We service pumps, motors and gearboxes in other people's plants, and we build and repair our own field equipment. I want a small walk-behind battery crane with a hook that one technician can handle, about 60 a year for our depots. It has to lift 820 kg with the hook 0.35 m clear of the front wheels, at hook heights from 0.5 to 1.2 m, 200 kg at 2 m clear, and 150 kg to a hook height of 4.5 m. Most machines stand on plinths, so nothing of the crane may reach under the load. It lifts on level floors only. It must refuse an overload, and we must be able to lower a load when the power is gone.

It has to pass a 950 mm doorway, do 3.5 km/h empty and climb a 5% ramp empty. Count on 30 lifts and 1 km between charges from a 230 V, 16 A socket, indoors and in rainy yards. It travels on a trailer with a winch, a 4 m bed and 800 kg of payload. Anything taken off for the trip goes in the van, lifted by one person, so 20 kg a piece at most. Our vans carry 8 inch wheels with four bolts on a 100 mm circle, so use those. If you end up with hydraulics, we stock hose ends in G1/4.

Price should be in the middle of the market. Our shop is a steel fabricator's with a small crew, and there is no money for hard tooling.

**Design reasoning**

## What the loads ask

The front tyres reach 205 mm ahead of their axle, so I count radii from that axle. The boom has two powered stages of 930 mm and a hand-pulled extension of 800 mm.

| Boom level | Load | Radius | Tipping moment | Estimated tipping load |
|---|---|---|---|---|
| Stages in | 820 kg | 0.66 m | 541 kg·m | 1,340 kg |
| Stages out | 200 kg | 2.52 m | 504 kg·m | 300 kg |
| Extension out | 165 kg | 3.32 m | 548 kg·m | 224 kg |

The three moments are nearly equal, so one counterweight serves all. The tipping loads must be proved by test.

## Standing up without feet under the load

| Choice | Alternative | Why it loses |
|---|---|---|
| Counterweight at the tail | Legs forward under the hook | Plinths are in the way |
| Whole machine turns | Slewing boom | A load swung sideways hangs far outside the 337 mm half track |
| Boom does the hoisting | Winch | The rope must follow 1.86 m of powered telescoping, and is one more thing to inspect |
| Telescope cylinders on top | Cylinders inside | The inside holds the hand extension |

Hoisting with the boom has a price: the hook moves on an arc, and the technician corrects with the wheels or, with lighter loads, the telescope.

The ballast is 20 steel plates, 20 mm thick. Each has about 99,000 mm² of face, so it weighs 15.5 kg and one person can lift it. Together they give 311 kg × 1.375 m = 428 kg·m. They hang on four threaded stubs, clamped by nuts with linch pins behind.

Two folding side legs widen the stance from 839 to 1,559 mm. Their rollers hang 25 mm above the floor and touch only when the crane leans.

## Lifting 820 kg

With the boom level, the hook hangs 2.06 m ahead of the pivot. The load needs 820 × 9.81 × 2.06 = 16.6 kNm, and the boom itself about 1 kNm.

Two 50 mm cylinders at 180 bar push 2 × 1,963 mm² × 18 MPa = 70.7 kN. On a 291 mm lever that gives 20.6 kNm. At the lower end, −20°, the lever is 267 mm: 18.9 kNm against about 17. At +70° it falls to 146 mm, but the load's arm has shrunk to 0.64 m. Two slim cylinders outside the spines leave the channel between them for hoses. At full stroke each is a strut of 1.30 m, pinned at both ends. A plain 30 mm rod would buckle at 48.8 kN, 1.4 times its 35.3 kN push; the sum with barrel and sleeve has to be done before release.

The pivot carries most at −20°, about 54 kN (63 kN from the cylinders less the weights). On two bronze bushes, 40 mm bore and 40 mm long, that is 17 MPa. The pin is 40 mm 42CrMo4.

## A boom that folds from sheet

The sections are hexagons, 116, 96 and 76 mm wide, with walls of 6, 6 and 5 mm. Each is two folded halves with the seams on the neutral axis, where bending stress is least. The sloping faces carry acetal pads that also centre the stages.

The smallest powered stage is worst off with 820 kg and the boom in: 8.04 kN × 0.907 m = 7.3 kNm on a modulus of about 40,500 mm³, or 180 MPa. S355 leaves a factor of just under two.

| | Bore/rod | Push | Pull | Estimated pad drag |
|---|---|---|---|---|
| First stage | 40/25 mm | 13.8 kN | 13.7 kN | 8 kN |
| Second stage | 36/25 mm | 11.1 kN | 9.4 kN | 4 kN |

The push is piston area × 110 bar, the pull is piston area less the rod's × 180 bar, both rounded down. As a solid strut of 1,218 mm, clamped at the barrel's head and pinned at the eye, the first rod buckles at π²EI/(0.7 L)² = 54.7 kN. At 180 bar it would push 22.6 kN, and 54.7 kN is only 2.4 times that. The second rod, 1,145 mm long, would have 61.9 / 18.3 = 3.4, and about 3.5 is usual. So a relief valve on the first barrel, which the oil for both cylinders passes, holds the push to 110 bar. That gives 54.7 / 13.8 = 4.0 and 61.9 / 11.1 = 5.6, and both cylinders keep their pull. The oil passages in the first rod lower its figure, so it needs a test.

The push still suffices. With the boom at 60°, 165 kg of load and about 100 kg of boom add 265 × 9.81 × sin 60° = 2.3 kN to the first stage's drag, 10.3 kN in all.

## Driving and steering

A bought 24 V, 1,200 W transaxle with differential and spring-applied brake drives the front wheels. With 820 kg on the hook each front wheel carries about 790 kg, which the makers of wheel and transaxle have to confirm. A 1,000 kg machine on 5%, with 3% rolling resistance, needs 785 N. The rated 95 Nm a wheel gives 2 × 95 / 0.205 = 927 N. At 310°/s it runs at 4.0 km/h.

Twin rear wheels steer 90° each way under a hand tiller, so the crane can turn about the middle of its front axle. The kingpin runs in two taper roller bearings.

## Energy, oil and the overload limit

Two 12 V, 120 Ah batteries hold 2.88 kWh. Moving every cylinder out and back takes 5.9 l; at 6.5 l/min and 110 A that is 40 Wh. Thirty lifts and 15 minutes of driving use about 1.5 kWh. The 20 A charger is on board.

Proportional valves meter luff and telescope. A counterbalance valve on the column holds the boom, and a knob on it lowers the boom without power. The limiter reads cylinder pressure, boom angle and the whole length, extension included. Each sensor has two channels, and a broken wire reads 0 V, which stops motion.

The telescope's hoses, the main harness and the boom sensor's cable run inside the column and pass through grommets. Oil for the second telescope cylinder runs through the first one's rod, so no hose trails along the boom.

## Pieces for a fabricator at 60 a year

| Family | Material | Process | What it asks of the shape |
|---|---|---|---|
| Tub, spines, deck, cheeks | S355 | Laser, brake, weld | Flat or simply folded plates; pin holes reamed in line after welding |
| Boom halves | S355 | Laser, brake | Three bends each, open profile |
| Collars, heel bands, control box | S235 | Laser, brake, weld | Simple folds |
| Ballast | S235, galvanised | Laser | One outline for all 20 |
| Pivot pin, lift shaft, kingpin | 42CrMo4 | Turned | Plain diameters |
| Pads, rollers, guide blocks | Acetal | Sawn, milled or turned | Replaceable wear parts |
| Hood | ASA, 3 mm | Vacuum-formed | 4° draft on the sides; one simple raised tool |
| Valve manifold | Aluminium | Milled | Drilled ways, G1/4 ports |

The main bought parts are the cylinders, power pack, valves, transaxle, wheels, batteries, electrics, shackle (2 t) and hook (1.5 t).

## Building and mending it

1. Weld the spine, bore its headstock, add column and tub, ream the pin holes and paint.
2. Fit steering, transaxle, wheels, legs and lift cylinders.
3. Fit hydraulics, batteries and the electrical tray, then hang the ballast.
4. Assemble the boom on the bench, hoist it on and pin it.
5. Fit hook, control box and hood, glue the spirit level to the deck with the crane on a level floor, then calibrate the limiter.

The hood lifts off with its mudguards after two screws. Mouth pads come out from the front behind screwed keepers.

## Check against the brief

| Target | Verdict |
|---|---|
| 820 kg at 0.35 m clear, hook 0.5 to 1.2 m | Met by calculation: at least 0.42 m clear; stability to be tested |
| 200 kg at 2 m clear | Met by calculation: 2.32 m, boom level; stability to be tested |
| 150 kg to 4.5 m | Met by calculation: 165 kg, hook at 5.0 m with the boom at 60°; to be tested |
| Nothing under the load | Met to 1.2 m hook height: 0.42 m clear; open above 16°, stages in |
| 950 mm doorway | Met: 839 mm, legs folded |
| 3.5 km/h, 5% ramp, empty | Met by calculation: 4.0 km/h; 927 N against 785 N |
| 30 lifts and 1 km | Not shown: 1.5 of a nominal 2.88 kWh; what the batteries give at 110 A has to be worked out |
| 230 V, 16 A charging | Met: 24 V × 20 A = 480 W, of the socket's 3,680 W |
| 4 m bed | Met: about 3.3 m, stages in; how the brake is released for the winch must be worked out |
| 800 kg on the trailer, 20 kg a piece | Met by estimate: 690 kg without ballast; plates 15.5 kg |
| Stocked wheels and hose ends | Met in bolt circle: 8 inch, 4 × 100 mm, but load rating and centre hole (hub 74 mm) are still to be asked; G1/4, also at the boom's heel, where couplings join two hoses to 8 mm pipes |
| Refuses overload; lowers without power | Overload: not met until the limiter senses missing ballast, then to be tested. Lowering: to be tested |
| Rain | To be tested |
| Middle price | Not costed: parts and shop hours have to be priced |
| One technician | Not shown: forces at tiller and extension have to be measured |
| No hard tooling | Met: the hood's forming tool can be wood or resin |

Weak spots, all still open:

- No sensor reads slope or missing ballast. Without its plates the crane would tip at roughly 690 kg, below the limiter's 820 kg, and with the extension out at 95 of 165 kg, so refitting them needs a firm rule. Rules get forgotten, so each stack also needs a switch that proves its ten plates; without both signals the limiter must refuse to lift. How a switch can prove them has to be worked out. A stack may be 15 mm thicker or 8 mm thinner than its 200 mm, a spread of more than one plate, and behind loose nuts a short stack can slide out to a switch at its end. For slope, the spirit level on the deck is enough, since the crane lifts on level floors only. How much tilt it may show has to come out of the tipping tests.
- The spines' neck behind the tub is the most stressed steel, at an estimated 220 MPa; it needs a strain test.
- Above about 40° with the stages in, the hook comes back over the hood; from 37° it is over the tyres, and a wide load is sooner. So the limiter must keep a loaded hook 0.35 m clear of them, which with the stages in means stopping the boom at 16°.
- A 125% proof load needs 21.8 kNm, so the cylinders cannot raise it. It must be hung on from outside, and puts 191 bar in cylinders rated for 180, so their maker has to agree.

I have yet to put the ballast switches into the model that follows. They hold up its release. It also still has hose ends where two 6 mm pipes leave the first rod's end; G1/4 pipe unions must take their place, but they don't hold it up.

design.py (build123d, millimetres) builds the pieces and their assembly, and ends with product, the parts list, where each made piece names the folder of its shop programs. Its other words: bodies: what moves as one, the first standing still; joins: how the copies of a body hold; joints: a tree, each at 0 in the pose drawn; stops: copies that meet at the end of a range; loops: pins that close a linkage; rolls: how it runs on the floor; cables: drawn only; order: each copy with the way it comes from, and how far; show: about six seconds of the product at work; along: threaded on before the wire is fixed; carries: the load of its use; yearly: how many are made in a year; spec: the ratings, loads, sizes and flows of such a product; drives: what moves each axis; tools: tool points with their payload. Part 1 of 5:

FILE: design.py
"""X runs rearward from the front axle, y to the machine's right, z up from the floor.
Upright plates are drawn in their side view (x, z); boom pieces about the boom's axis."""
import functools
import math

from build123d import *


def sin(degrees):
    return math.sin(math.radians(degrees))


def cos(degrees):
    return math.cos(math.radians(degrees))


def tan(degrees):
    return math.tan(math.radians(degrees))


# ---------------------------------------------------------------- wheels
FRONT_R, FRONT_W, FRONT_RIM_W, FRONT_Y = 205, 165, 137, 337
REAR_R, REAR_W, REAR_RIM_W, REAR_Y = 190, 145, 114, 112  # a pair
WHEELBASE = 1460
TREAD_ROWS, TREAD_DEEP = 48, 6
RIM_R, RIM_FLANGE_R, RIM_OFFSET, RIM_DISC = 101.5, 116, 8, 4  # 8 inch rims
WHEEL_PCD, HUB_D, HUB_FLANGE_D, HUB_FLANGE_T = 100, 74, 130, 12  # 4 x 100 bolt circle
FRONT_HUB_Y, FRONT_HUB_L, HALF_SHAFT_D = 295, 70, 35
REAR_HUB_Y, REAR_HUB_L, AXLE_D = 55, 85, 35
WHEEL_BEARING_D, WHEEL_BEARING_W, HUB_RECESS, SPACER_D = 62, 14, 1, 42  # 6007-2RS
SEAT_GRIP = 0.012  # bearing housings are N7: this much under the ring's radius
AXLE_BOLTS = [(x, z) for x in (-50, 50) for z in (-35, 35)]  # transaxle flanges
AXLE_NOSE_D, MOTOR_AT, MOTOR_R = 60, (45, 95), 62
AXLE_PLATE, AXLE_SHIM = (130, 100, 14), 2  # shims of 0.5 to 4 are picked to fill the welded tub

# ---------------------------------------------------------------- chassis
PLATE, FLOOR_T = 10, 12
TUB_FRONT, TUB_KNEE, TUB_Y, TUB_BOTTOM, TUB_TOP = -87, 945, 230, 85, 330
TUB_TAPER, TUB_BEND_R = 41, 25  # the sides close in on the spine
TUB_IN = TUB_Y - PLATE
AXLE_FACE = TUB_IN - AXLE_SHIM
FLOOR_Z = TUB_BOTTOM + FLOOR_T
PANEL_TOP, LIP = 285, (15, 30, 448)
PANEL_HOLES = [(166, 131, 14), (166, 205, 14), (140, 262, 7)]
EYE_Y, EYE_AT, EYE_SLOT, EYE_SLANT = 202, (-124, 264), (34, 20), 70
SPINE_Y, SPINE_FRONT, SPINE_REAR, SPINE_ARCH, SPINE_ARCH_Z = 50, TUB_KNEE + 2, 1680, 1195, 400
SPINE_OUT = SPINE_Y + PLATE
BULKHEAD_TOP, BULKHEAD_DIP, HOSE_WINDOW, HOSE_WINDOW_Z = 300, 268, (80, 56, 15), 150  # the bulkhead ties the sides at their folds and carries the spines' noses
SPINE_GUSSET = [(1115, 450, 100), (1015, BULKHEAD_TOP, 60)]  # between the lift cylinders it deepens the spine's neck
ACCESS_D = 60  # a hole in each side, on the foot pins' axis, for reamer, pin and drift
DECK_FRONT, DECK_Y, DECK_Z, DECK_T, DECK_SKIRT = 1140, 92, 570, 6, 480  # deck and ballast stand clear of the lift barrels at the top of their stroke
RIB_H, RIB_END = 60, 150  # the ribs rise at their ends to stay the sides against the legs
BATTERY_STOP = (12, 300, 30)
RAIL, RAIL_T, TRAY_X, TRAY_Z, TRAY_T = 30, 5, (560, 900), 305, 5
TRAY_SCREWS = [(x, y) for x in (585, 875) for y in (-202, 202)]
BALLAST_X, BALLAST_Z, BALLAST_T, BALLAST_N = (1136, SPINE_REAR), (240, 558), 20, 10
BALLAST_LEG, BALLAST_ARCH_Z, BALLAST_ARCH_R = 1216, 395, 115  # the plates' legs stand clear of the rear tyres at every lock
STUB_X, STUB_Z, STUB_D, HAND_HOLE = (1255, 1475), 518, 30, (120, 30)
BALLAST_Y = DECK_Y + BALLAST_N * BALLAST_T
STUB_WASHER_T, STUB_GROOVE = 4, 4  # the stubs are welded flush in countersinks of the deck
STUB_PITCH, STUB_NUT, STACK_OVER, STACK_UNDER = 2, 15, 15, 8  # a thin nut clamps the plates, which may add up to this much over or under their size
LINCH_Y = BALLAST_Y + STUB_WASHER_T + STUB_NUT + STACK_OVER + 6.5
STUB_THREAD_Y, STUB_END_Y = BALLAST_Y - STACK_UNDER, LINCH_Y + 15

# ---------------------------------------------------------------- column and luffing
PIVOT, PIVOT_D = (1400, 1122), 40
COLUMN_LEAN, COLUMN_DEEP, COLUMN_W, COLUMN_WALL = 12, 120, 2 * SPINE_Y, 6
COLUMN_BELOW, COLUMN_ABOVE = 715, 42
COLUMN_PORTS, COLUMN_PORT_D = (-430, -30), 50  # ways for cables and hoses in its back, with grommets
BOSS_D, BOSS_Y, BUSH_D, BUSH_L, BUSH_FLANGE = 62, 54.5, 46, 40, 3
LIFT_Y, LIFT_FOOT, LIFT_HEAD, LIFT_PIN_D, LIFT_SHAFT_D = 92, (982, 150), (1110, 1148), 30, 35
LIFT_BORE, LIFT_ROD, LIFT_TUBE, LIFT_STROKE = 50, 30, 60, 400  # bore and stroke
LIFT_BARREL_L, LIFT_CHROME, LIFT_OUT, LIFT_SLEEVE_D = 498, 148, 103, 36
LIFT_FOOT_W, LIFT_HEAD_W, LIFT_EYE_D, LIFT_PORTS = 62, 46, 52, [(x, 41, 365) for x in (-11, 11)]
LIFT_L = math.dist(LIFT_FOOT, LIFT_HEAD)
LIFT_LEAN = math.degrees(math.atan2(LIFT_HEAD[0] - LIFT_FOOT[0], LIFT_HEAD[1] - LIFT_FOOT[1]))
LIFT_LUG_Y = LIFT_Y + LIFT_FOOT_W / 2 + 1
LIFT_SHAFT_Y = LIFT_Y + LIFT_HEAD_W / 2 + 0.5
LIFT_BOSS_D, LIFT_BOSS_Y, LIFT_BOSS_FLAT, LIFT_BOSS_FLAT_W = 50, LIFT_Y - LIFT_HEAD_W / 2 - 0.5, 2, 18  # a tube through both cheeks carries the shaft up to the eyes
FOOT_LUG_T, FOOT_LUG_R, FOOT_PIN_OUT, LOCK_THREAD = 20, 35, 3, 18  # a screw across each lift pin keeps it from turning
LUFF = (-20, 70)
KEEPER_T, KEEPER_DROP, KEEPER_PITCH = 8, 28, 44  # a plate in a slot of the pivot pin
HOLDING_AT, HOLDING_SCREWS = -490, (-24, 24)  # load-holding valve, down the column from the pivot

# ---------------------------------------------------------------- steering
HEADSTOCK_D, HEADSTOCK_Z, STEERING_T = 84, (390, 573), 20  # a thick plate between the spines holds it at its lower bearing
KINGPIN_D, KINGPIN_SEAT, KINGPIN_TOP_D, KINGPIN_FILLET = 50, 40, 25, 0.8
SPIGOT_D, SPIGOT_L = 45, 45  # the kingpin's foot in the axle block
CONE_Z, CUP_Z = 401, 543  # backs of the lower cone and the upper cup
KINGPIN_NUT_D, KINGPIN_NUT, KINGPIN_NUT_Z = 58, 11, 575  # KMK 8; it stands above the headstock, where hook spanner and key reach it
BLOCK, AXLE_BLOCK_Z, TILLER_BLOCK_Z = 60, (150, 280), (588, 664)
TILLER_KEY_Z, TILLER_KEY_L = 622, 56
TILLER_DEEP, TILLER_W, TILLER_WALL, TILLER_Z = 60, 50, 3, 624
TILLER_RUNS, TILLER_BEND, TILLER_R = (203, 188, 110), 62, 250
TILLER_END = (WHEELBASE + BLOCK / 2 + TILLER_RUNS[0] + TILLER_RUNS[2] + 2 * TILLER_R * sin(TILLER_BEND) + TILLER_RUNS[1] * cos(TILLER_BEND),
              TILLER_Z + 2 * TILLER_R * (1 - cos(TILLER_BEND)) + TILLER_RUNS[1] * sin(TILLER_BEND))
TILLER_HOLE, TILLER_HOLE_D, HEAD_SCREW, HEAD_THREAD_L, HEAD_DROOP = 70, 12, 22, 19, 10
STEER, POST_D, POST_Y, POST_H = 90, 30, 68, 42
POST_X = WHEELBASE - (TILLER_W + POST_D) / 2
LEVEL_AT, LEVEL_D, LEVEL_H = (1640, 52), 32, 12  # spirit level on the deck, seen beside the tiller and low enough to pass under it

# ---------------------------------------------------------------- boom
BOOM_Z, ROOF, WALL, COLLAR_T, COLLAR_L, HEEL_BAND_L = 1302, 30, 5, 8, 120, 150
BASE, STAGE_1, STAGE_2 = (58, 84.5, 6, 14), (48, 70, 6, 14), (38, 55.5, WALL, 10)  # from the axis to the side and to a roof face, wall, inside radius
BASE_X, STAGE_1_X, STAGE_2_X = (330, 1680), (-735, 745), (-2410, -200)  # mouth and tail
STROKE, TIP_STROKE = 930, 800  # of each cylinder; of the manual extension
PAD_L, PAD_W, PAD_T, PAD_SHIM = 80, 25, 8, 1  # 0.5 of play: tail pads lie on shims of 0.5 to 2, mouth pads are milled to the measured gap
PEG_D, PEG_L, PEG_PITCH = 16, 5.5, 44  # two pegs of each tail pad sit in the wall and take its drag
PAD_LIP, PAD_LIP_H, PAD_OFF = 10, 5.5, 1  # a mouth pad's lip lies in a notch of the tube's end, shut in by the keeper on the collar
MOUTH_T, MOUTH_GAP, MOUTH_EAR, MOUTH_PITCH = 5, 2, 15, 24
DIAPHRAGM_T, DIAPHRAGM_IN, GREASE_HOLE = 6, 4, 6  # stage 1's tail is closed behind its pads; stage 2's pads are greased through its roof
PLUG_D, PLUG_L, PLUG_X, BASE_PLUG_Z, STAGE_PLUG_Z = 18, 9.7, 45, 36, 28
HEEL_T, HEEL_SCREWS, WIRE_HOLE = 8, [(-38, -20), (38, -20)], 40
REST_X, CLAMP_X = 1585, (1215, -110)  # the first barrel's rest; the pipe clamp on each barrel
PIPE_END, PIPE_PITCH = (1865, 1410), (20, 18)  # behind the heel two pipes turn down into their hoses; they clear the tiller with the boom up
CYLINDER_Z, CYLINDER_1_Y, CYLINDER_2_Y = 126, -39, 21  # high enough for the second barrel's free tail to clear the base's collar, also on worn pads
CYLINDER_1, CYLINDER_2 = (40, 25, 50, 1100), (36, 25, 44, 1130)  # bore, rod, tube, length behind the ring
RING_1_X, RING_2_X, RING_D, RING_BORE, RING_PLAY, RING_L, CRADLE_T = 570, -675, 64, 50, 0.3, 50, 15
RING_NUT_D, RING_NUT = 70, 14  # KMK 10
ROD_1_X, ROD_2_X, ROD_PIN_D, ROD_EYE_D, ROD_EYE_W, ROD_END_L = -648, -1820, 20, 36, 32, 100
GLAND_NOSE, PISTON_X, PISTON_L = 95, -10, 40
FEED_PORTS = (30, 54)
LUG_T, LUG_W, LUG_GAP = 8, 50, ROD_EYE_W + 2
LAMP_X, LAMP_Z, LAMP_D = (760, 1060), 1125, 84
LAMP_BRACKET_X, LAMP_BRACKET_Y, LAMP_BRACKET_Z, LAMP_SCREWS = (795, 940), 30, 1180, [(812, 1200), (836, 1200)]
TIP_W, TIP_H, TIP_WALL, TIP_X = 60, 80, 4, (-2478, -1010)  # manual extension
PLUNGER_AT, PLUNGER_D, PLUNGER_BOSS_L, PLUNGER_LIFT, TIP_HOLE_D = (-2330, 14), 12, 16, 9, 15
GUIDE_L, GUIDE_W, GUIDE_CREST, GUIDE_PLAY, GUIDE_SINK = 60, 40, 14, 0.4, (9, 9.5)  # acetal blocks guide the extension in ridge and keel
GUIDE_X = (STAGE_2_X[0] + GUIDE_L / 2, TIP_X[1] - 55)
TIP_STOP = (30, 12, 8)  # a screw drawn tight on the keel holds the block at the mouth, which this lug under the extension meets
TIP_STOP_X = GUIDE_X[0] + GUIDE_L / 2 + TIP_STROKE
WIRE_X = TIP_X[1] - 12  # the length sensor reads the extension's tail, so that the limiter knows the whole reach
LEADER_L = BASE_X[1] - WIRE_X - 2 * STROKE  # with the boom in, a wire leader brings that point to the heel's hole, where the sensor is clipped on
NOSE_RIB_X, NOSE_RIB_T = (-2474, -2421), 8  # ribs seat the nose on the extension
GABLE_X, NOSE_X, NOSE_T, NOSE_SHOULDER, NOSE_CHIN = -2485, -2554, 4, 39, -22
SHACKLE_AT, SHACKLE_BOLT, NOSE_LUG_T = (-2522, 1190), 16, 15
BOW_DROP, BOW_BAR, BAIL_BAR, BAIL_W, BAIL_L, SADDLE_DROP = 66, 14, 13, 66, 89, 87
BAIL_Z = SHACKLE_AT[1] - BOW_DROP + BAIL_BAR - BAIL_L  # its underside
LATCH_AT = (12, -16)

# ---------------------------------------------------------------- hood and mudguards
HOOD_X, HOOD_RIM, HOOD_T, HOOD_DRAFT, HOOD_CROWN, HOOD_BEVEL, HOOD_EDGE = (-85, 960), 305, 3, 4, 12, 20, 12
HOOD_ROWS = [(-110, 342), (0, 414), (100, 452), (220, 488), (400, 524), (600, 545), (800, 556), (990, 562)]  # x, height of the top's edge
CHEVRONS, CHEVRON_SWEEP, CHEVRON_R, CHEVRON_RISE = [(105, 32), (170, 46), (235, 60)], 25, 12, 2.5  # on the tongue: x of each point, half width
HOOD_SEAT_X = (50, 915)  # the tub's sides rise inside the hood here
TUB_LEDGE, COAT = HOOD_RIM - 0.5, 0.1  # elsewhere they end under its rim; room for paint
HOOD_SCREW = (880, 317)  # hood and mudguards lift off as one when these two screws are out
HOOK_X, HOOK_NECK, HOOK_TOE, HOOK_DEEP = 125, 16, 8, 20  # in front it hooks under the tub's top edge
VENT_D, VENT_PITCH, VENT_ROWS, VENT_N = 10, 20, (480, 500), 10  # in its rear wall
NOTCH_X, NOTCH, NOTCH_Z = 938, (280, 50), 545  # the notch before the lift cylinders lets the batteries' gas out at the top: over 80 cm2
GUARD_R, GUARD_W, GUARD_T, GUARD_END, GUARD_VISOR, GUARD_NOSE = 248, 162, 3, 22, 80, 115
WEB_T, GUARD_BOLTS = 4, [(102, 405), (144, 377), (172, 349)]  # between tyre and guard, where a key reaches them
STAY_T, STAY_EDGE, GUARD_SPACER_D = 8, 14, 10  # each guard is screwed, on spacers through the hood, to a stay that stands on the tub

# ---------------------------------------------------------------- side legs
LEG_AT, LEG_DROOP, LEG, LEG_WALL, LEG_TAIL, LEG_REACH = (310, 283, 164), 14, 50, 5, 35, 408
LEG_SWING = 80  # stowed, the roller lies within the tyres' track and clear of the main key
LEG_LOCK, LEG_LOCK_D, LEG_PLAY = 65, 12, 1  # the leg's holes are loose, so that it bears on the fork's plates and not on the pins
FORK_T, FORK_GAP, FORK_R, FORK_FRONT, FORK_WEB = 16, LEG + 2, 85, 56, (65, 85)  # the web's reach and depth
LEG_POST_D, LEG_POST_R = 16, 55
LEG_DRAIN_X, LEG_DRAIN_D = LEG_REACH - 10, 10  # under the capped low end, for rain and the plating bath
LEG_POSTS = [(Rot(0, 0, turn) * Pos(LEG_POST_R, side * (LEG + LEG_POST_D) / 2)).position for turn, side in ((0, -1), (LEG_SWING, 1))]
LEG_CAP_T, ROLLER_D, ROLLER_L, ROLLER_AXLE, ROLLER_RECESS = 10, 80, 90, 30, 10

# ---------------------------------------------------------------- under the hood
BATTERY, BATTERY_POST, TIE_X, CLAMP_W, CLAMP_T = (177, 409, 225), 170, (135, 539), 30, 6
PACKING_T, BATTERY_GAP = 5, 3.5  # foam strips round the pair take up the scatter of the cases and of the welded tub
BATTERY_X = [(sum(TIE_X) + side * BATTERY[0]) / 2 for side in (-1, 1)]
RIB_X = (BATTERY_X[0] - BATTERY[0] / 2 - BATTERY_GAP - PLATE, BATTERY_X[1] + BATTERY[0] / 2 + BATTERY_GAP)
BATTERY_TOP = FLOOR_Z + BATTERY[2]
PACK_X, PACK_Z, PACK_BOLTS, PACK_FILLER = 640, 93, [(x, y) for x in (-76, 76) for y in (-22, 22)], 110
MANIFOLD, MANIFOLD_X, STATIONS = (70, 140, 80), 834, (-25, 25)
MANIFOLD_BOLTS = [(x, y) for x in (-24, 24) for y in (-60, 60)]
NG6_BOLTS = [(-20.25, -15.5), (20.25, -16.25), (20.25, 16.25), (-20.25, 15.5)]  # ISO 4401-03 valve face
NG6_PORTS = {"P": (1.25, -10.4), "T": (1.25, 10.4), "A": (-7.55, 0), "B": (9.95, 0)}  # seen onto the face, A, T, B and P run clockwise
PORT_D, PORT_PITCH, PORT_Z, GALLERY_Z, GALLERY_OFF = 13.157, 1.337, {"A": 40, "B": 64}, 18, 9  # G1/4, ISO 228
VALVE_H, ADAPTER_L = 46, 26
ISOLATOR_AT, ISOLATOR_SCREWS, INLET_AT, INLET_SCREWS, EARTH_AT = (816, 222), 38, (850, 250), 34, (785, 250)
FUSE_AT, CONTACTOR_AT, CONTROLLER_AT, CHARGER_AT, STRIP_AT = (632, -145), (775, -145), (660, -20), (830, 75), (830, -85)
FUSE_FEET, CONTACTOR_FEET, CONTROLLER_FEET, CHARGER_FEET, STRIP_FEET, FOOT_T = 54, 42, 84, 108, 60, 5
TRAY_FEET = [(x + s * f, y) for (x, y), f in ((FUSE_AT, FUSE_FEET), (CONTACTOR_AT, CONTACTOR_FEET), (CONTROLLER_AT, CONTROLLER_FEET), (STRIP_AT, STRIP_FEET)) for s in (-1, 1)]
TRAY_FEET += [(CHARGER_AT[0], CHARGER_AT[1] + s * CHARGER_FEET) for s in (-1, 1)]

# ---------------------------------------------------------------- control box
BOX_AT, BOX, BOX_T = (1320, -108, 748), (255, 108, 97), 2  # middle of its lower front edge
BOX_BASE_T, BOX_RIM_T, BOX_OPENING = 3, 5, (224, 90, 4)  # a welded cover stands on a base plate, with a gasket under its rim
FOAM_T, FOAM_SQUEEZED = 3, 2
BOX_BOLTS, BRACKET_X, BRACKET_T = [(40, 0), (150, 0)], (14, 170), 6
BOX_SCREWS = [(x, y) for x in (8.5, BOX[0] - 8.5) for y in (-40, 40)]  # from below
BOX_GLANDS, BOX_LAMPS = [(226, y) for y in (-27, 0, 27)], [(-16, 44), (16, 44)]
BOX_SKIRT, SKIRT_SCREW, SKIRT_TAB = (150, 45), (223, -27), (20, 36, 6)
ESTOP_AT, KEYSWITCH_AT, CONSOLE_AT, CONSOLE_SCREWS, CONSOLE_HOLE, CONSOLE_SEAL = (48, 0), (108, -22), (190, 2), 35, 14, (88, 60, 6)
BOARD, BOARD_X, BOARD_T, STANDOFF, STANDOFF_D = (190, 88), 112, 1.6, 12, 4.2
BOARD_HOLES = [(x, y) for x in (-90, 0, 90) for y in (-39, 39)]
BOARD_SOCKETS = {"harness": (55, -31), "tiller": (80, 18), "boom": (68, 36), "console": (42, 36), "key 1": (-22, -34), "key 2": (-17, -34),
                 "stop 1": (-42, -34), "stop 2": (-37, -34), "stop 3": (-75, -36), "stop 4": (-70, -36),
                 "lamp 1": (-45, -10), "lamp 2": (-45, -7.5), "lamp 3": (-45, 17.5), "lamp 4": (-45, 20)}

CLEAR = {3: 3.4, 4: 4.5, 5: 5.5, 6: 6.6, 8: 9, 10: 11, 12: 13.5}  # clearance holes, ISO 273
CIRCLIP = {20: (19, 1.2, 2.6, 4), 30: (28.6, 1.5, 3.5, 5), 35: (33, 1.5, 3.9, 5.6)}  # DIN 471: groove, thickness, back, lugs
UP, DOWN = (Align.CENTER, Align.CENTER, Align.MIN), (Align.CENTER, Align.CENTER, Align.MAX)
SIDES = (-1, 1)


# ================================================================ sketches and places
def outline(points):
    """A polygon. A third number rounds that corner, or chamfers it if negative."""
    corners = [p[:2] for p in points]
    if sum(a[0] * b[1] - a[1] * b[0] for a, b in zip(corners, corners[1:] + corners[:1])) < 0:
        corners.reverse()
    with BuildSketch() as shape:
        Polygon(*corners, align=None)
        for x, y, size in (p for p in points if len(p) == 3 and p[2]):
            (fillet if size > 0 else chamfer)(shape.vertices().sort_by_distance((x, y, 0))[0], abs(size))
    return shape.sketch


def folded(points, t, r):
    """Section of a folded sheet: the points run along one face, and the metal lies to their left."""
    ways = [(Vector(b[:2]) - Vector(a[:2])).normalized() for a, b in zip(points, points[1:])]
    near, far = [], []
    for point, a, b in zip(points, ways[:1] + ways, ways + ways[-1:]):
        turn, radius = a.cross(b).Z, point[2] if len(point) == 3 else r
        radii = (0, 0) if abs(turn) < 1e-6 or not radius else (radius + t, radius) if turn > 0 else (radius, radius + t)
        shift = Vector(-a.Y - b.Y, a.X + b.X) * (t / (1 + a.dot(b)))
        near.append((*point[:2], radii[0]))
        far.append((point[0] + shift.X, point[1] + shift.Y, radii[1]))
    return outline(near + far[::-1])


def profile(points):
    """Half section (radius, z) of a turned piece."""
    return Plane.XZ * outline(points)


def at(point, way=(0, 0, 1), x=None):
    """A place whose z points that way."""
    return Location(Plane(point, x_dir=x or ((0, 1, 0) if abs(way[0]) > 0.99 else Vector(1, 0, 0) - Vector(way).normalized() * Vector(way).normalized().X), z_dir=way))


def upright(y):
    """Place of a plate drawn in side view: one face at y, its thickness toward -y."""
    return Location(Plane.XZ.offset(-y))


def pair(y, t):
    """Places of two such plates whose inner faces lie y from the middle."""
    return [upright(-y), upright(y + t)]


def across(x, z=0):
    """Place of a piece drawn in front view (y, z), its thickness toward +x."""
    return Location(Plane((x, 0, z), x_dir=(0, 1, 0), z_dir=(1, 0, 0)))


def outward(x, y, z, side):
    """A place y from the middle on that side, whose z points outward."""
    return at((x, side * y, z), (0, side, 0))


def sideways(x, y, z, side):
    """The same, with its y up."""
    return at((x, side * y, z), (0, side, 0), (-side, 0, 0))


def plate(points, t, holes=()):
    """A flat piece with round holes (x, y, d)."""
    with BuildPart() as piece:
        extrude(outline(points), t)
        for x, y, d in holes:
            with Locations((x, y)):
                Cylinder(d / 2, t, align=UP, mode=Mode.SUBTRACT)
    return piece.part


def sleeve(d, bore, length, edge=0.5):
    """A turned sleeve, or without a bore a plain round, standing on z = 0."""
    with BuildPart() as piece:
        inner = -edge if bore else 0
        revolve(profile([(bore / 2, 0, inner), (d / 2, 0, -edge), (d / 2, length, -edge), (bore / 2, length, inner)]), Axis.Z)
    return piece.part


def drilling(d, depth, thread=0, pitch=0, threaded=0):
    """A blind hole down from z = 0 with the drill's point, tapped at its mouth if a thread is given."""
    mouth = [(thread / 2, 0), (thread / 2, -threaded), (d / 2, -threaded)] if thread else [(d / 2, 0)]
    with BuildPart() as hole:
        revolve(profile([(0, 0), *mouth, (d / 2, -depth), (0, -depth - d / 2 / tan(59))]), Axis.Z)
    return hole.part


def tapped(m, deep):
    """A blind hole with a coarse thread, drilled three pitches deeper."""
    pitch = PITCH[m]
    return drilling(round(m - pitch + 0.001, 1), deep + 3 * pitch, m, pitch, deep)


PITCH = {3: 0.5, 4: 0.7, 5: 0.8, 6: 1, 8: 1.25, 10: 1.5, 12: 1.75}
COLUMN = Pos(PIVOT[0], 0, PIVOT[1]) * Rot(0, COLUMN_LEAN, 0)
BOOM = Pos(0, 0, BOOM_Z)
HOOD_Y = TUB_Y + COAT + HOOD_T / cos(HOOD_DRAFT)  # its outside, level with the tub's top


def hood_face(side):
    """Frame on the hood's leaning side, at x = 0 and the tub's top: x rearward, y up, z toward the left."""
    return Pos(0, side * HOOD_Y, TUB_TOP) * Rot(90 + side * HOOD_DRAFT, 0, 0)


def on_hood(x, z, side, out=0):
    """A place on the hood's side, whose z points outward."""
    return hood_face(side) * Pos(x, z - TUB_TOP, -side * out) * Rot(90 + 90 * side, 0, 0)


def leg_frame(side):
    """Frame at a leg's hinge: x along the leg, z along the hinge pin."""
    return at((LEG_AT[0], side * LEG_AT[1], LEG_AT[2]), (0, side * sin(LEG_DROOP), cos(LEG_DROOP)), (0, side * cos(LEG_DROOP), -sin(LEG_DROOP)))


def lift_frame(side):
    """Frame at a lift cylinder's foot: z along it, y toward the middle."""
    return Pos(LIFT_FOOT[0], side * LIFT_Y, LIFT_FOOT[1]) * Rot(0, LIFT_LEAN, 0) * Rot(0, 0, 90 + 90 * side)


def facets(guided, x, height):
    """Places of the pads on the four roof faces of the guided section, beside its shoulders, at that distance from the axis."""
    side, roof, wall, r = guided
    middle = side / cos(ROOF) - (roof + r + wall) * tan(ROOF) - PAD_OFF - PAD_W / 2
    return [Rot(turn - hand * ROOF, 0, 0) * Pos(x, hand * middle, height) for turn in (0, 180) for hand in SIDES]


def collared(section):
    side, roof, wall, r = section
    return side + COLLAR_T, roof + COLLAR_T, COLLAR_T, r + wall - 0.5


def corners(section):
    """The upper half of a hexagonal section, from seam to seam."""
    side, apex = section[0], section[1] / cos(ROOF)
    return [(side, 0), (side, apex - side * tan(ROOF)), (0, apex), (-side, apex - side * tan(ROOF)), (-side, 0)]


def hexagon(section, r=0):
    upper = corners(section)[1:4]
    return outline([(y, z, r) for y, z in upper] + [(-y, -z, r) for y, z in upper])


def ridge(section):
    """Height of a section's rounded ridge over the axis."""
    return section[1] / cos(ROOF) - (section[3] + section[2]) * (1 / cos(ROOF) - 1)


# ================================================================ chassis
SIDE_END = (TUB_KNEE + (TUB_Y - SPINE_OUT - PLATE * cos(TUB_TAPER)) / tan(TUB_TAPER), SPINE_OUT + PLATE * cos(TUB_TAPER))


def make_floor():
    knee = TUB_KNEE - PLATE * tan(TUB_TAPER / 2)
    waist = knee + (TUB_IN - SPINE_OUT) / tan(TUB_TAPER)
    edge = [(TUB_FRONT, TUB_IN, 0), (knee, TUB_IN, TUB_BEND_R + 1), (waist, SPINE_OUT, 0), (SPINE_ARCH, SPINE_OUT, 5)]
    with BuildPart() as floor:
        extrude(outline(edge + [(x, -y, r) for x, y, r in edge[::-1]]), FLOOR_T)
        with Locations(*[(x, 0) for x in TIE_X], *[(PACK_X + x, y) for x, y in PACK_BOLTS], *[(MANIFOLD_X + x, y) for x, y in MANIFOLD_BOLTS]):
            Cylinder(8 / 2, FLOOR_T, align=UP, mode=Mode.SUBTRACT)  # M8
        with Locations((0, 0), (SPINE_FRONT - 35, 0), (LIFT_FOOT[0] + 60, 0)):
            Cylinder(20 / 2, FLOOR_T, align=UP, mode=Mode.SUBTRACT)  # drains
    return floor.part


def tub_side(side, hole_at, hole_d, screws, earth=None):
    """A side of the tub, bent in to the spine, with the slot for the transaxle and the hole for a switch or inlet."""
    line = [(TUB_FRONT, side * TUB_Y), (TUB_KNEE, side * TUB_Y), (SIDE_END[0], side * SIDE_END[1])]
    face = Plane.XZ.offset(-side * (TUB_Y - PLATE / 2))
    with BuildPart() as wall:
        extrude(Plane.XY.offset(TUB_BOTTOM) * folded(line[::-side], PLATE, TUB_BEND_R), TUB_LEDGE - TUB_BOTTOM)
        with BuildSketch(face):
            with Locations((sum(HOOD_SEAT_X) / 2, TUB_LEDGE)):
                Rectangle(HOOD_SEAT_X[1] - HOOD_SEAT_X[0], TUB_TOP - TUB_LEDGE, align=(Align.CENTER, Align.MIN))
        extrude(amount=PLATE / 2, both=True)
        with BuildSketch(face.offset(-PLATE)):
            with Locations((0, (FRONT_R + TUB_TOP) / 2)):
                SlotCenterToCenter(TUB_TOP - FRONT_R, AXLE_NOSE_D + 1, rotation=90)
            with Locations(*[(x, FRONT_R + z) for x, z in AXLE_BOLTS]):
                Circle(CLEAR[12] / 2)
            with Locations((HOOK_X - 0.5, TUB_TOP - HOOK_DEEP - 2)):  # for the hood's hook
                Rectangle(HOOK_NECK + HOOK_TOE + 3, HOOK_DEEP + 2, align=(Align.MIN, Align.MIN))
                Rectangle(HOOK_TOE + 2, HOOK_DEEP / 2 + 2, align=(Align.MAX, Align.MIN))
            with Locations(hole_at):
                Circle(hole_d / 2)
                with Locations((-screws, 0), (screws, 0)):
                    Circle(5 / 2)  # M5
            if earth:
                with Locations(earth):
                    Circle(6 / 2)  # M6
        extrude(amount=2 * PLATE, mode=Mode.SUBTRACT)
        with Locations(on_hood(*HOOD_SCREW, side)):
            Cylinder(6 / 2, 2 * PLATE, align=DOWN, mode=Mode.SUBTRACT)  # M6
        reach = TUB_Y - (LIFT_FOOT[0] - TUB_KNEE) * tan(TUB_TAPER) - PLATE / 2 / cos(TUB_TAPER)
        with Locations(at((LIFT_FOOT[0], side * reach, LIFT_FOOT[1]), (sin(TUB_TAPER), side * cos(TUB_TAPER), 0))):
            Cylinder(ACCESS_D / 2, PLATE + 2, mode=Mode.SUBTRACT)
    return wall.part


def make_left_side():
    return tub_side(-1, ISOLATOR_AT, 26, ISOLATOR_SCREWS)


def make_right_side():
    return tub_side(1, INLET_AT, 46, INLET_SCREWS, EARTH_AT)


def make_front_panel():
    edge = [(-TUB_Y, TUB_BOTTOM, 4), (TUB_Y, TUB_BOTTOM, 4), (TUB_Y, PANEL_TOP, 4), (-TUB_Y, PANEL_TOP, 4)]
    with BuildPart() as panel:
        extrude(outline(edge), PLATE)
        for y, z, d in PANEL_HOLES:
            with Locations((-y, z), (y, z)):
                Cylinder(d / 2, PLATE, align=UP, mode=Mode.SUBTRACT)
    return panel.part


def make_front_lip():
    with BuildPart() as lip:
        Box(LIP[0], LIP[2], LIP[1], align=(Align.MAX, Align.CENTER, Align.MIN))
    return lip.part


def make_lashing_eye():
    root, (x, z) = TUB_FRONT - PLATE, EYE_AT
    with BuildPart() as lug:
        extrude(outline([(root, z - 84), (root, z + 15), (x + 8, z + 29, 8), (x - 26, z + 29, 22), (x - 20, z - 36, 40), (root - 18, z - 84, 14)]), PLATE)
        with BuildSketch():
            with Locations(EYE_AT):
                SlotOverall(*EYE_SLOT, rotation=EYE_SLANT)
        extrude(amount=PLATE, mode=Mode.SUBTRACT)
    return lug.part


def make_bulkhead():
    """Its edges stand in the folds of the sides; cables cross the dip in its top, hoses pass its window."""
    fold = SPINE_FRONT - TUB_KNEE + (TUB_BEND_R + PLATE) * tan(TUB_TAPER / 2)
    half = TUB_IN - TUB_BEND_R + math.sqrt(TUB_BEND_R ** 2 - fold ** 2)
    edge = [(half, FLOOR_Z, -8), (half, BULKHEAD_TOP, 0), (SPINE_Y, BULKHEAD_TOP, 2), (SPINE_Y, BULKHEAD_DIP, 10)]
    with BuildPart() as bulkhead:
        extrude(outline(edge + [(-y, z, r) for y, z, r in edge[::-1]]), PLATE)
        with BuildSketch():
            with Locations((0, HOSE_WINDOW_Z)):
                RectangleRounded(*HOSE_WINDOW)
        extrude(amount=PLATE, mode=Mode.SUBTRACT)
    return bulkhead.part


def make_spine():
    top = DECK_Z - DECK_T
    edge = [(SPINE_FRONT, FLOOR_Z), (SPINE_ARCH, FLOOR_Z), (SPINE_ARCH, TUB_TOP, 60), (SPINE_ARCH + 70, SPINE_ARCH_Z, 60), (SPINE_REAR, SPINE_ARCH_Z), (SPINE_REAR, top),
            (DECK_FRONT, top), *SPINE_GUSSET, (SPINE_FRONT, BULKHEAD_TOP)]
    return plate(edge, PLATE, [(*LIFT_FOOT, LIFT_PIN_D + 0.2), *[(x, STUB_Z, STUB_D + 0.2) for x in STUB_X]])


def make_cylinder_lug():
    """Stands on the floor, against the bulkhead; the foot pin's screw goes in from its top."""
    (x, z), r = LIFT_FOOT, FOOT_LUG_R
    with BuildPart() as lug:
        add(plate([(SPINE_FRONT, FLOOR_Z), (x + r, FLOOR_Z), (x + r, z + r, 20), (SPINE_FRONT, z + r)], FOOT_LUG_T, [(x, z, LIFT_PIN_D + 0.2)]))
        with Locations(at((x, z + r, FOOT_LUG_T / 2), (0, 1, 0))):
            Cylinder(CLEAR[8] / 2, r, align=DOWN, mode=Mode.SUBTRACT)
    return lug.part


def make_spine_web():
    return plate([(-SPINE_Y, FLOOR_Z), (SPINE_Y, FLOOR_Z), (SPINE_Y, BULKHEAD_TOP), (-SPINE_Y, BULKHEAD_TOP)], PLATE)


def make_steering_plate():
    front = WHEELBASE - 120
    return plate([(front, -SPINE_Y), (SPINE_REAR - PLATE, -SPINE_Y), (SPINE_REAR - PLATE, SPINE_Y), (front, SPINE_Y)], STEERING_T, [(WHEELBASE, 0, HEADSTOCK_D + 0.4)])


def make_tail_plate():
    return plate([(-SPINE_Y, SPINE_ARCH_Z), (SPINE_Y, SPINE_ARCH_Z), (SPINE_Y, DECK_Z - DECK_T), (-SPINE_Y, DECK_Z - DECK_T)], PLATE)


def make_deck():
    column_x = PIVOT[0] - (PIVOT[1] - DECK_Z + DECK_T / 2) * tan(COLUMN_LEAN)
    with BuildPart() as deck:
        extrude(Plane.YZ.offset(DECK_FRONT) * folded([(DECK_Y, DECK_SKIRT), (DECK_Y, DECK_Z), (-DECK_Y, DECK_Z), (-DECK_Y, DECK_SKIRT)], DECK_T, 14), SPINE_REAR - DECK_FRONT)
        with BuildSketch(Plane.XY.offset(DECK_Z)):
            with Locations((column_x, 0)):
                RectangleRounded(COLUMN_DEEP / cos(COLUMN_LEAN) + 2, COLUMN_W + 0.3, 10)
            with Locations((WHEELBASE, 0)):
                Circle(HEADSTOCK_D / 2 + 0.2)
        extrude(amount=-DECK_T, mode=Mode.SUBTRACT)
        with Locations(*[outward(x, DECK_Y, STUB_Z, side) for x in STUB_X for side in SIDES]):
            CounterSinkHole(STUB_D / 2 + 0.1, STUB_D / 2 + STUB_GROOVE, DECK_T, counter_sink_angle=90)
    return deck.part


def make_battery_rib():
    edge = [(TUB_IN, 0, 0), (TUB_IN, RIB_END, 0), (TUB_IN - 20, RIB_END, 5), (TUB_IN - 100, RIB_H, 30)]
    return plate(edge + [(-y, z, r) for y, z, r in edge[::-1]], PLATE)


def make_battery_stop():
    with BuildPart() as stop:
        Box(*BATTERY_STOP, align=(Align.MAX, Align.CENTER, Align.MIN))
    return stop.part


def make_tray_rail():
    """Angle 30 x 30 x 5 along x, its corner on the axis."""
    length = TRAY_X[1] - TRAY_X[0]
    with BuildPart() as rail:
        extrude(Plane.YZ * outline([(0, 0), (RAIL, 0), (RAIL, RAIL_T), (RAIL_T, RAIL_T), (RAIL_T, RAIL), (0, RAIL)]), length / 2, both=True)
        with Locations(*[(x - sum(TRAY_X) / 2, TUB_IN - y) for x, y in TRAY_SCREWS if y > 0]):
            Cylinder(5 / 2, RAIL_T, align=UP, mode=Mode.SUBTRACT)  # M5
    return rail.part


def make_column():
    """Box tube 120 x 100 x 6; the pivot is its origin."""
    with BuildPart() as column:
        with BuildSketch(Plane.XY.offset(-COLUMN_BELOW)):
            RectangleRounded(COLUMN_DEEP, COLUMN_W, 2 * COLUMN_WALL)
            RectangleRounded(COLUMN_DEEP - 2 * COLUMN_WALL, COLUMN_W - 2 * COLUMN_WALL, COLUMN_WALL, mode=Mode.SUBTRACT)
        extrude(amount=COLUMN_BELOW + COLUMN_ABOVE)
        Cylinder(BOSS_D / 2 + 0.1, COLUMN_W, rotation=(90, 0, 0), mode=Mode.SUBTRACT)
        with Locations(*[at((-COLUMN_DEEP / 2, y, HOLDING_AT), (-1, 0, 0)) for y in HOLDING_SCREWS]):
            Cylinder(6 / 2, COLUMN_WALL, align=DOWN, mode=Mode.SUBTRACT)  # M6
        with Locations(*[at((COLUMN_DEEP / 2, 0, z), (1, 0, 0)) for z in COLUMN_PORTS]):
            Cylinder(COLUMN_PORT_D / 2, COLUMN_WALL, align=DOWN, mode=Mode.SUBTRACT)
    return column.part


def make_column_cap():
    with BuildPart() as cap:
        with BuildSketch():
            RectangleRounded(COLUMN_DEEP - COLUMN_WALL, COLUMN_W - COLUMN_WALL, 1.5 * COLUMN_WALL)
        extrude(amount=NOSE_T)
    return cap.part


def make_pivot_boss(stock=0):
    """stock is left in the bore until the chassis is welded."""
    bore, length = BUSH_D / 2 - stock, 2 * BOSS_Y
    with BuildPart() as boss:
        revolve(profile([(bore, 0, -1 - stock), (BOSS_D / 2, 0, -1), (BOSS_D / 2, length, -1), (bore, length, -1 - stock)]), Axis.Z)
    return boss.part


def make_pivot_bush():
    """Its flange lies on z = 0. It is 0.08 tight in the boss, which closes its bore by about as much."""
    bore, seat = PIVOT_D / 2 + 0.07, BUSH_D / 2 + 0.04
    with BuildPart() as bush:
        revolve(profile([(bore, -BUSH_L, -0.5), (seat, -BUSH_L, -0.8), (seat, 0), (BOSS_D / 2 - 2, 0), (BOSS_D / 2 - 2, BUSH_FLANGE, -0.5), (bore, BUSH_FLANGE, -0.8)]), Axis.Z)
    return bush.part


def make_headstock(stock=0):
    """Seats for two 32008 X cups and two 50 x 68 x 8 seals; stock is left in them until the chassis is welded."""
    (low, high), seat, waist, lead = HEADSTOCK_Z, TAPER_OD / 2 - SEAT_GRIP - stock, TAPER_OD / 2 - 4, -1 - stock
    with BuildPart() as tube:
        revolve(profile([(seat, low, lead), (HEADSTOCK_D / 2, low, -1), (HEADSTOCK_D / 2, high, -1), (seat, high, lead), (seat, CUP_Z), (waist, CUP_Z), (waist, CONE_Z + TAPER_T), (seat, CONE_Z + TAPER_T)]), Axis.Z)
    return tube.part


def make_steering_post():
    return sleeve(POST_D, 0, POST_H, 1.5)


def make_ballast_stub():
    length = STUB_END_Y - SPINE_Y
    with BuildPart() as stub:
        revolve(profile([(0, 0), (STUB_D / 2, 0, -1), (STUB_D / 2, length, -3), (0, length)]), Axis.Z)  # M30 x 2 at its end
        with Locations((0, 0, LINCH_Y - SPINE_Y)):
            Cylinder(8.5 / 2, STUB_D + 2, rotation=(90, 0, 0), mode=Mode.SUBTRACT)  # for an 8 mm linch pin
    return stub.part


def make_ballast_plate():
    (front, rear), (low, high) = BALLAST_X, BALLAST_Z
    edge = [(front, low, 6), (BALLAST_LEG, low, 6), (BALLAST_LEG, BALLAST_ARCH_Z, BALLAST_ARCH_R), (rear, BALLAST_ARCH_Z, 6), (rear, high, 6), (front, high, 6)]
    with BuildPart() as weight:
        add(plate(edge, BALLAST_T, [(x, STUB_Z, STUB_D + 1) for x in STUB_X]))
        with BuildSketch():
            with Locations((sum(STUB_X) / 2, STUB_Z)):
                SlotOverall(*HAND_HOLE)
        extrude(amount=BALLAST_T, mode=Mode.SUBTRACT)
    return weight.part


def make_box_bracket():
    """An angle under the control box, in the box's frame; its upright is welded to the column."""
    wall = -SPINE_Y - BOX_AT[1]
    with BuildPart() as bracket:
        extrude(Plane.YZ.offset(BRACKET_X[0]) * folded([(wall, -50), (wall, 0), (-30, 0)], BRACKET_T, 6), BRACKET_X[1] - BRACKET_X[0])
        with Locations(*BOX_BOLTS):
            Cylinder(6 / 2, BRACKET_T, align=DOWN, mode=Mode.SUBTRACT)  # M6
    return bracket.part


def make_axle_shim():
    """Drops over the axle's tube, between its flange and the tub's side."""
    with BuildPart() as shim:
        with BuildSketch():
            RectangleRounded(*AXLE_PLATE)
            with Locations((0, -AXLE_PLATE[1] / 2)):
                SlotCenterToCenter(AXLE_PLATE[1], AXLE_NOSE_D + 1, rotation=90, mode=Mode.SUBTRACT)
            with Locations(*AXLE_BOLTS):
                Circle(CLEAR[12] / 2, mode=Mode.SUBTRACT)
        extrude(amount=AXLE_SHIM)
    return shim.part


# ================================================================ hood and mudguards
def hood_section(x, z, slope, inset, raised):
    """Across the hood at x: leaning sides, a bevel and a crowned top."""
    def wide(height):
        return HOOD_Y - (height - TUB_TOP) * tan(HOOD_DRAFT)

    z += raised - inset * (math.hypot(1, slope) - 1)
    low, shoulder, edge = HOOD_RIM - 60, z - HOOD_BEVEL, wide(z) - HOOD_BEVEL
    with BuildSketch() as section:
        with BuildLine():
            Polyline((-edge, z), (-wide(shoulder), shoulder), (-wide(low), low), (wide(low), low), (wide(shoulder), shoulder), (edge, z))
            ThreePointArc((edge, z), (0, z + HOOD_CROWN), (-edge, z))
        make_face()
        fillet(section.vertices().filter_by(lambda v: v.Y > low + 1), 14)
        if inset:
            offset(amount=-inset, kind=Kind.INTERSECTION)
    return Plane.YZ.offset(x) * section.sketch


def hood_loft(inset, raised=lambda x: 0):
    before, after = HOOD_ROWS[:1] + HOOD_ROWS, HOOD_ROWS[1:] + HOOD_ROWS[-1:]
    with BuildPart() as body:
        loft([hood_section(x, z, (b[1] - a[1]) / (b[0] - a[0]), inset, raised(x)).face() for (x, z), a, b in zip(HOOD_ROWS, before, after)])
    return body.part


def hood_panel(points, inset, raised):
    """A raised panel of the hood's top, with sloping edges, from the right half of its plan."""
    def plan(shrink):
        with BuildSketch() as shape:
            add(outline(points + [(x, -y, r) for x, y, r in points[::-1] if y]))
            if shrink:
                offset(amount=-shrink, kind=Kind.INTERSECTION)
        return shape.sketch

    (x0, z0), (x1, z1) = [(p[0], next(a[1] + (b[1] - a[1]) * (p[0] - a[0]) / (b[0] - a[0]) for a, b in zip(HOOD_ROWS, HOOD_ROWS[1:]) if b[0] > p[0])) for p in (points[0], points[-1])]
    chord = Plane((x0, 0, z0), x_dir=(x1 - x0, 0, z1 - z0), z_dir=(z0 - z1, 0, x1 - x0))
    with BuildPart() as panel:
        loft([(chord.offset(h) * Pos(-x0, 0) * plan(inset / cos(45) + h - 20)).face() for h in (-10, 60)], ruled=True)
        add(hood_loft(inset, raised), mode=Mode.INTERSECT)
        fillet(panel.faces().filter_by(lambda f: f.normal_at().Z > 0.9).sort_by(SortBy.AREA)[-1].edges(), HOOD_EDGE - inset)
    return panel.part


def tongue_rise(x):
    return 12 - x / 60


def chevron(x, half, inset):
    """A rounded V that stands out of the tongue and points forward."""
    tongue, r = hood_loft(0, tongue_rise), CHEVRON_R - inset
    tops = [tongue.find_intersection_points(Axis((x + CHEVRON_SWEEP * abs(side), side * half, 0), (0, 0, 1)))[-1] for side in (-1, 0, 1)]
    left, point, right = [top - normal * (CHEVRON_R - CHEVRON_RISE) for top, normal in tops]
    with BuildPart() as rib:
        with BuildLine() as line:
            FilletPolyline(left + (point - left).normalized() * inset, point, right + (point - right).normalized() * inset, radius=2 * CHEVRON_R)
        with BuildSketch(Plane(line.wire() @ 0, z_dir=line.wire() % 0)):
            Circle(r)
        sweep(path=line.wire())
        fillet(rib.faces().filter_by(GeomType.PLANE).edges(), r - 1)
    return rib.part


@functools.cache
def hood_body(inset):
    """The hood as a solid, less inset all round; it reaches below the rim."""
    front, rear, high = HOOD_X[0] + inset, HOOD_X[1] - inset, 300
    with BuildPart() as body:
        add(hood_loft(inset))
        ends = [(front - 60 * tan(7), HOOD_RIM - 60), (rear + 60 * tan(HOOD_DRAFT), HOOD_RIM - 60), (rear - high * tan(HOOD_DRAFT), HOOD_RIM + high), (front + high * tan(7), HOOD_RIM + high)]
        extrude(Plane.XZ * outline(ends), 2 * TUB_Y, both=True, mode=Mode.INTERSECT)
        for end in (0, -1):
            fillet(body.faces().sort_by(Axis.X)[end].edges().filter_by(lambda e: e.center().Z > HOOD_RIM - 50), HOOD_EDGE - inset)
        for side in SIDES:  # the corner facets
            facet = Plane((HOOD_X[0], side * 205, HOOD_RIM), z_dir=(-0.62, side * 0.72, 0.3))
            split(bisect_by=facet.offset(-inset), keep=Keep.BOTTOM)
            fillet(body.faces().filter_by(facet)[0].edges().filter_by(lambda e: e.center().Z > HOOD_RIM - 50), HOOD_EDGE / 2 - inset)
        add(hood_panel([(-32, 0, 0), (-32, 112, 100), (300, 190, 400), (700, 145, 0)], inset, lambda x: 3))  # the step round the tongue
        add(hood_panel([(8, 0, 0), (8, 74, 64), (330, 138, 400), (690, 125, 0)], inset, tongue_rise))  # the tongue
        add(hood_panel([(365, 0, 100), (485, 158, 70), (895, 168, 55)], inset, lambda x: 7))  # the shield behind it
        for x, half in CHEVRONS:
            add(chevron(x, half, inset))
    return body.part


def make_hood():
    with BuildPart() as hood:
        add(hood_body(0))
        split(bisect_by=Plane.XY.offset(HOOD_RIM))
        add(hood_body(HOOD_T), mode=Mode.SUBTRACT)
        for spots, d in (([HOOD_SCREW], CLEAR[6]), (GUARD_BOLTS, GUARD_SPACER_D + 0.5)):
            with Locations(*[on_hood(x, z, side) for x, z in spots for side in SIDES]):
                Cylinder(d / 2, 4 * HOOD_T, mode=Mode.SUBTRACT)
        with BuildSketch(Plane.XY.offset(NOTCH_Z)):
            with Locations((NOTCH_X, 0)):
                SlotOverall(*NOTCH, rotation=90)
        extrude(amount=NOTCH[1], mode=Mode.SUBTRACT)
        for z in VENT_ROWS:
            with Locations(at((HOOD_X[1] - (z - HOOD_RIM) * tan(HOOD_DRAFT), 0, z), (cos(HOOD_DRAFT), 0, sin(HOOD_DRAFT)), (0, 1, 0))):
                with GridLocations(VENT_PITCH, 0, VENT_N, 1):
                    Cylinder(VENT_D / 2, 4 * HOOD_T, mode=Mode.SUBTRACT)
    return hood.part


def guard_line(r):
    """Under a mudguard, about the axle: the visor's tip, the start of the curve, its middle and its end."""
    start = (r * cos(GUARD_VISOR), r * sin(GUARD_VISOR))
    tip = (start[0] - GUARD_NOSE * sin(GUARD_VISOR), start[1] + GUARD_NOSE * cos(GUARD_VISOR))
    return [tip, start, *[(r * cos(a), r * sin(a)) for a in ((GUARD_VISOR + GUARD_END) / 2, GUARD_END)]]

def make_mudguard():
    inner, outer = guard_line(GUARD_R), guard_line(GUARD_R + GUARD_T)
    with BuildPart() as guard:
        with BuildSketch():
            with BuildLine():
                ThreePointArc(*inner[1:])
                ThreePointArc(*outer[1:])
                Polyline(inner[1], inner[0], outer[0], outer[1])
                Line(inner[3], outer[3])
            make_face()
        extrude(amount=GUARD_W / 2, both=True)
    return guard.part


def make_guard_web():
    tip, start, middle, end = guard_line(GUARD_R)
    low = HOOD_RIM - FRONT_R + 28
    with BuildPart() as web:
        with BuildSketch():
            with BuildLine():
                ThreePointArc(start, middle, end)
                Polyline(end, (end[0] - 25, end[1]), (end[0] - 55, low), (10, low + 25), (tip[0] + 25, tip[1] - 30), tip, start)
            make_face()
            with Locations(*[(x, z - FRONT_R) for x, z in GUARD_BOLTS]):
                Circle(CLEAR[6] / 2, mode=Mode.SUBTRACT)
        extrude(amount=WEB_T)
    return web.part


def make_guard_stay():
    """Lies inside the hood and stands on the tub's top edge, under which its toe hooks."""
    (front, top), (rear, low) = [(x, z - TUB_TOP + STAY_EDGE) for x, z in (GUARD_BOLTS[0], GUARD_BOLTS[-1])]
    foot, instep = (HOOD_T + COAT + STAY_T) * tan(HOOD_DRAFT), -HOOK_DEEP / 2 - 0.5
    hook = [(HOOK_X, foot), (HOOK_X, instep), (HOOK_X - HOOK_TOE, instep, -2), (HOOK_X - HOOK_TOE, -HOOK_DEEP, 2), (HOOK_X + HOOK_NECK, -HOOK_DEEP, 2), (HOOK_X + HOOK_NECK, foot)]
    edge = [(front - 2 * STAY_EDGE, foot), *hook, (rear + 2 * STAY_EDGE, foot), (rear + 2 * STAY_EDGE, low, 20), (front + 2 * STAY_EDGE, top, 20), (front - STAY_EDGE, top, 10)]
    return plate(edge, STAY_T, [(x, z - TUB_TOP, 6) for x, z in GUARD_BOLTS])  # M6


def make_guard_spacer():
    return sleeve(GUARD_SPACER_D, CLEAR[6], HOOD_T + 2 * COAT, 0)


# ================================================================ side legs
def fork_root(face):
    """Where the tub's side lies along a leg, at that height over the leg's axis."""
    return -(LEG_AT[1] - TUB_Y + face * sin(LEG_DROOP)) / cos(LEG_DROOP)


def leg_fork(face):
    """A plate of a leg's fork; face is the height of its underside over the leg's axis."""
    root = fork_root(face)
    holes = [(0, 0, ROD_PIN_D + 0.2), (LEG_LOCK, 0, LEG_LOCK_D + 0.1), (LEG_LOCK * cos(LEG_SWING), LEG_LOCK * sin(LEG_SWING), LEG_LOCK_D + 0.1),
             *[(x, y, LEG_POST_D + 0.3) for x, y, _ in LEG_POSTS]]
    return plate([(root, -FORK_FRONT), (FORK_R, -FORK_FRONT, 20), (FORK_R, FORK_R, 75), (root, FORK_R)], FORK_T, holes)


def make_fork_web():
    """Closes the fork in front, and leads the leg's moment down to the floor."""
    (reach, deep), top = FORK_WEB, LEG_GRIP / 2
    return plate([(fork_root(top), top), (fork_root(-deep), -deep), (fork_root(-deep) + 20, -deep, 5), (reach, -top, 10), (reach, top, 5)], PLATE)


def make_upper_fork():
    return leg_fork(FORK_GAP / 2)


def make_lower_fork():
    return leg_fork(-FORK_GAP / 2 - FORK_T)


def make_leg_post():
    return sleeve(LEG_POST_D, 0, FORK_GAP + 2 * FORK_T, 0)


def make_leg():
    """Box tube 50 x 50 x 5; its outer end is cut so that it stands upright."""
    with BuildPart() as leg:
        with BuildSketch(Plane.YZ.offset(-LEG_TAIL)):
            RectangleRounded(LEG, LEG, 2 * LEG_WALL)
            RectangleRounded(LEG - 2 * LEG_WALL, LEG - 2 * LEG_WALL, LEG_WALL, mode=Mode.SUBTRACT)
        extrude(amount=LEG_TAIL + LEG_REACH + LEG)
        split(bisect_by=Plane((LEG_REACH, 0, 0), z_dir=(cos(LEG_DROOP), 0, sin(LEG_DROOP))), keep=Keep.BOTTOM)
        Cylinder((ROD_PIN_D + LEG_PLAY) / 2, LEG, mode=Mode.SUBTRACT)
        with Locations((LEG_LOCK, 0)):
            Cylinder((LEG_LOCK_D + LEG_PLAY) / 2, LEG, mode=Mode.SUBTRACT)
        with Locations((LEG_DRAIN_X, 0)):
            Cylinder(LEG_DRAIN_D / 2, LEG / 2, align=DOWN, mode=Mode.SUBTRACT)
    return leg.part


def make_leg_cap():
    return plate([(x * LEG / 2, y * LEG / 2, 2 * LEG_WALL) for x, y in ((-1, -1), (1, -1), (1, 1), (-1, 1))], LEG_CAP_T, [(0, 0, ROLLER_AXLE + 0.3)])


def grooved(d, at_z):
    """The outside of a pin from its circlip groove to its end."""
    groove, t = CIRCLIP[d][:2]
    r = d / 2 - 0.04
    return [(r, at_z), (groove / 2, at_z), (groove / 2, at_z + t + 0.1), (r, at_z + t + 0.1), (r, at_z + t + 3.5, -1), (0, at_z + t + 3.5)]


ROLLER_CLIP = LEG_CAP_T + ROLLER_L - ROLLER_RECESS + 1


def make_roller_axle():
    with BuildPart() as axle:
        revolve(profile([(0, 0), (ROLLER_AXLE / 2 - 0.04, 0), *grooved(ROLLER_AXLE, ROLLER_CLIP)]), Axis.Z)
    return axle.part


def make_roller():
    bore, recess, floor = ROLLER_AXLE / 2 + 0.1, ROLLER_AXLE / 2 + 9, ROLLER_L - ROLLER_RECESS
    with BuildPart() as roller:
        revolve(profile([(bore, 0), (ROLLER_D / 2, 0, 6), (ROLLER_D / 2, ROLLER_L, 6), (recess, ROLLER_L, -1), (recess, floor), (bore, floor, -0.5)]), Axis.Z)
    return roller.part


def headed_pin(d, grip, head):
    """The head lies below z = 0; a DIN 471 groove follows the grip."""
    with BuildPart() as pin:
        revolve(profile([(0, -4), (head / 2, -4, -1), (head / 2, 0), (d / 2 - 0.04, 0), *grooved(d, grip + 0.3)]), Axis.Z)
    return pin.part


LEG_GRIP, ROD_GRIP = FORK_GAP + 2 * FORK_T, LUG_GAP + 2 * LUG_T
FOOT_LOCK_Y = LIFT_LUG_Y + FOOT_LUG_T / 2


def make_leg_pin():
    return headed_pin(ROD_PIN_D, LEG_GRIP, 28)


def make_rod_pin():
    return headed_pin(ROD_PIN_D, ROD_GRIP, 32)


def make_foot_pin():
    """z counts from the middle of the crane; its screw comes from +y."""
    inner, outer, r = SPINE_Y - FOOT_PIN_OUT, LIFT_LUG_Y + FOOT_LUG_T + FOOT_PIN_OUT, LIFT_PIN_D / 2 - 0.04
    with BuildPart() as pin:
        revolve(profile([(0, inner), (r, inner, -2), (r, outer, -2), (0, outer)]), Axis.Z)
        with Locations(at((0, LIFT_PIN_D / 2, FOOT_LOCK_Y), (0, 1, 0))):
            add(tapped(8, LOCK_THREAD), mode=Mode.SUBTRACT)
    return pin.part


# ================================================================ hubs and steering
def hub(half_section, flange):
    """A wheel hub: the bore's half section is given; the rim seats on the flange's outer face."""
    length = max(p[1] for p in half_section)
    body, rim = HUB_D / 2, HUB_FLANGE_D / 2
    with BuildPart() as piece:
        revolve(profile([(body, 0, -1), (body, flange - HUB_FLANGE_T, 2), (rim, flange - HUB_FLANGE_T, -1), (rim, flange, -1), (body, flange), (body, length, -1.5), *half_section]), Axis.Z)
        with PolarLocations(WHEEL_PCD / 2, 4, 45):
            Cylinder(12 / 2, length, align=UP, mode=Mode.SUBTRACT)  # M12
    return piece.part


def make_front_hub():
    bore = HALF_SHAFT_D / 2 + 0.01
    with BuildPart() as piece:
        add(hub([(bore, FRONT_HUB_L, -0.5), (bore, 0, -1)], FRONT_Y + RIM_OFFSET - FRONT_HUB_Y))
        Box(HALF_SHAFT_D / 2 + 3.3, 10, FRONT_HUB_L, align=(Align.MIN, Align.CENTER, Align.MIN), mode=Mode.SUBTRACT)  # DIN 6885 keyway
    return piece.part


def make_rear_hub():
    seat, deep = WHEEL_BEARING_D / 2 - SEAT_GRIP, WHEEL_BEARING_W + HUB_RECESS
    return hub([(seat, REAR_HUB_L, -0.8), (seat, REAR_HUB_L - deep), (seat - 3, REAR_HUB_L - deep), (seat - 3, deep), (seat, deep), (seat, 0, -0.8)], REAR_Y + RIM_OFFSET - REAR_HUB_Y)


def washer(d, bore, t):
    return sleeve(d, bore, t, 0)


END_T = 5
BEARING_Y = (REAR_HUB_Y + HUB_RECESS, REAR_HUB_Y + REAR_HUB_L - HUB_RECESS - WHEEL_BEARING_W)
AXLE_Y = BEARING_Y[1] + WHEEL_BEARING_W


def make_end_washer():
    return washer(50, CLEAR[12], END_T)


def make_axle_washer():
    return washer(SPACER_D, CLEAR[12], END_T)


def make_axle_spacer():
    return sleeve(SPACER_D, AXLE_D + 0.2, BEARING_Y[0] - BLOCK / 2)
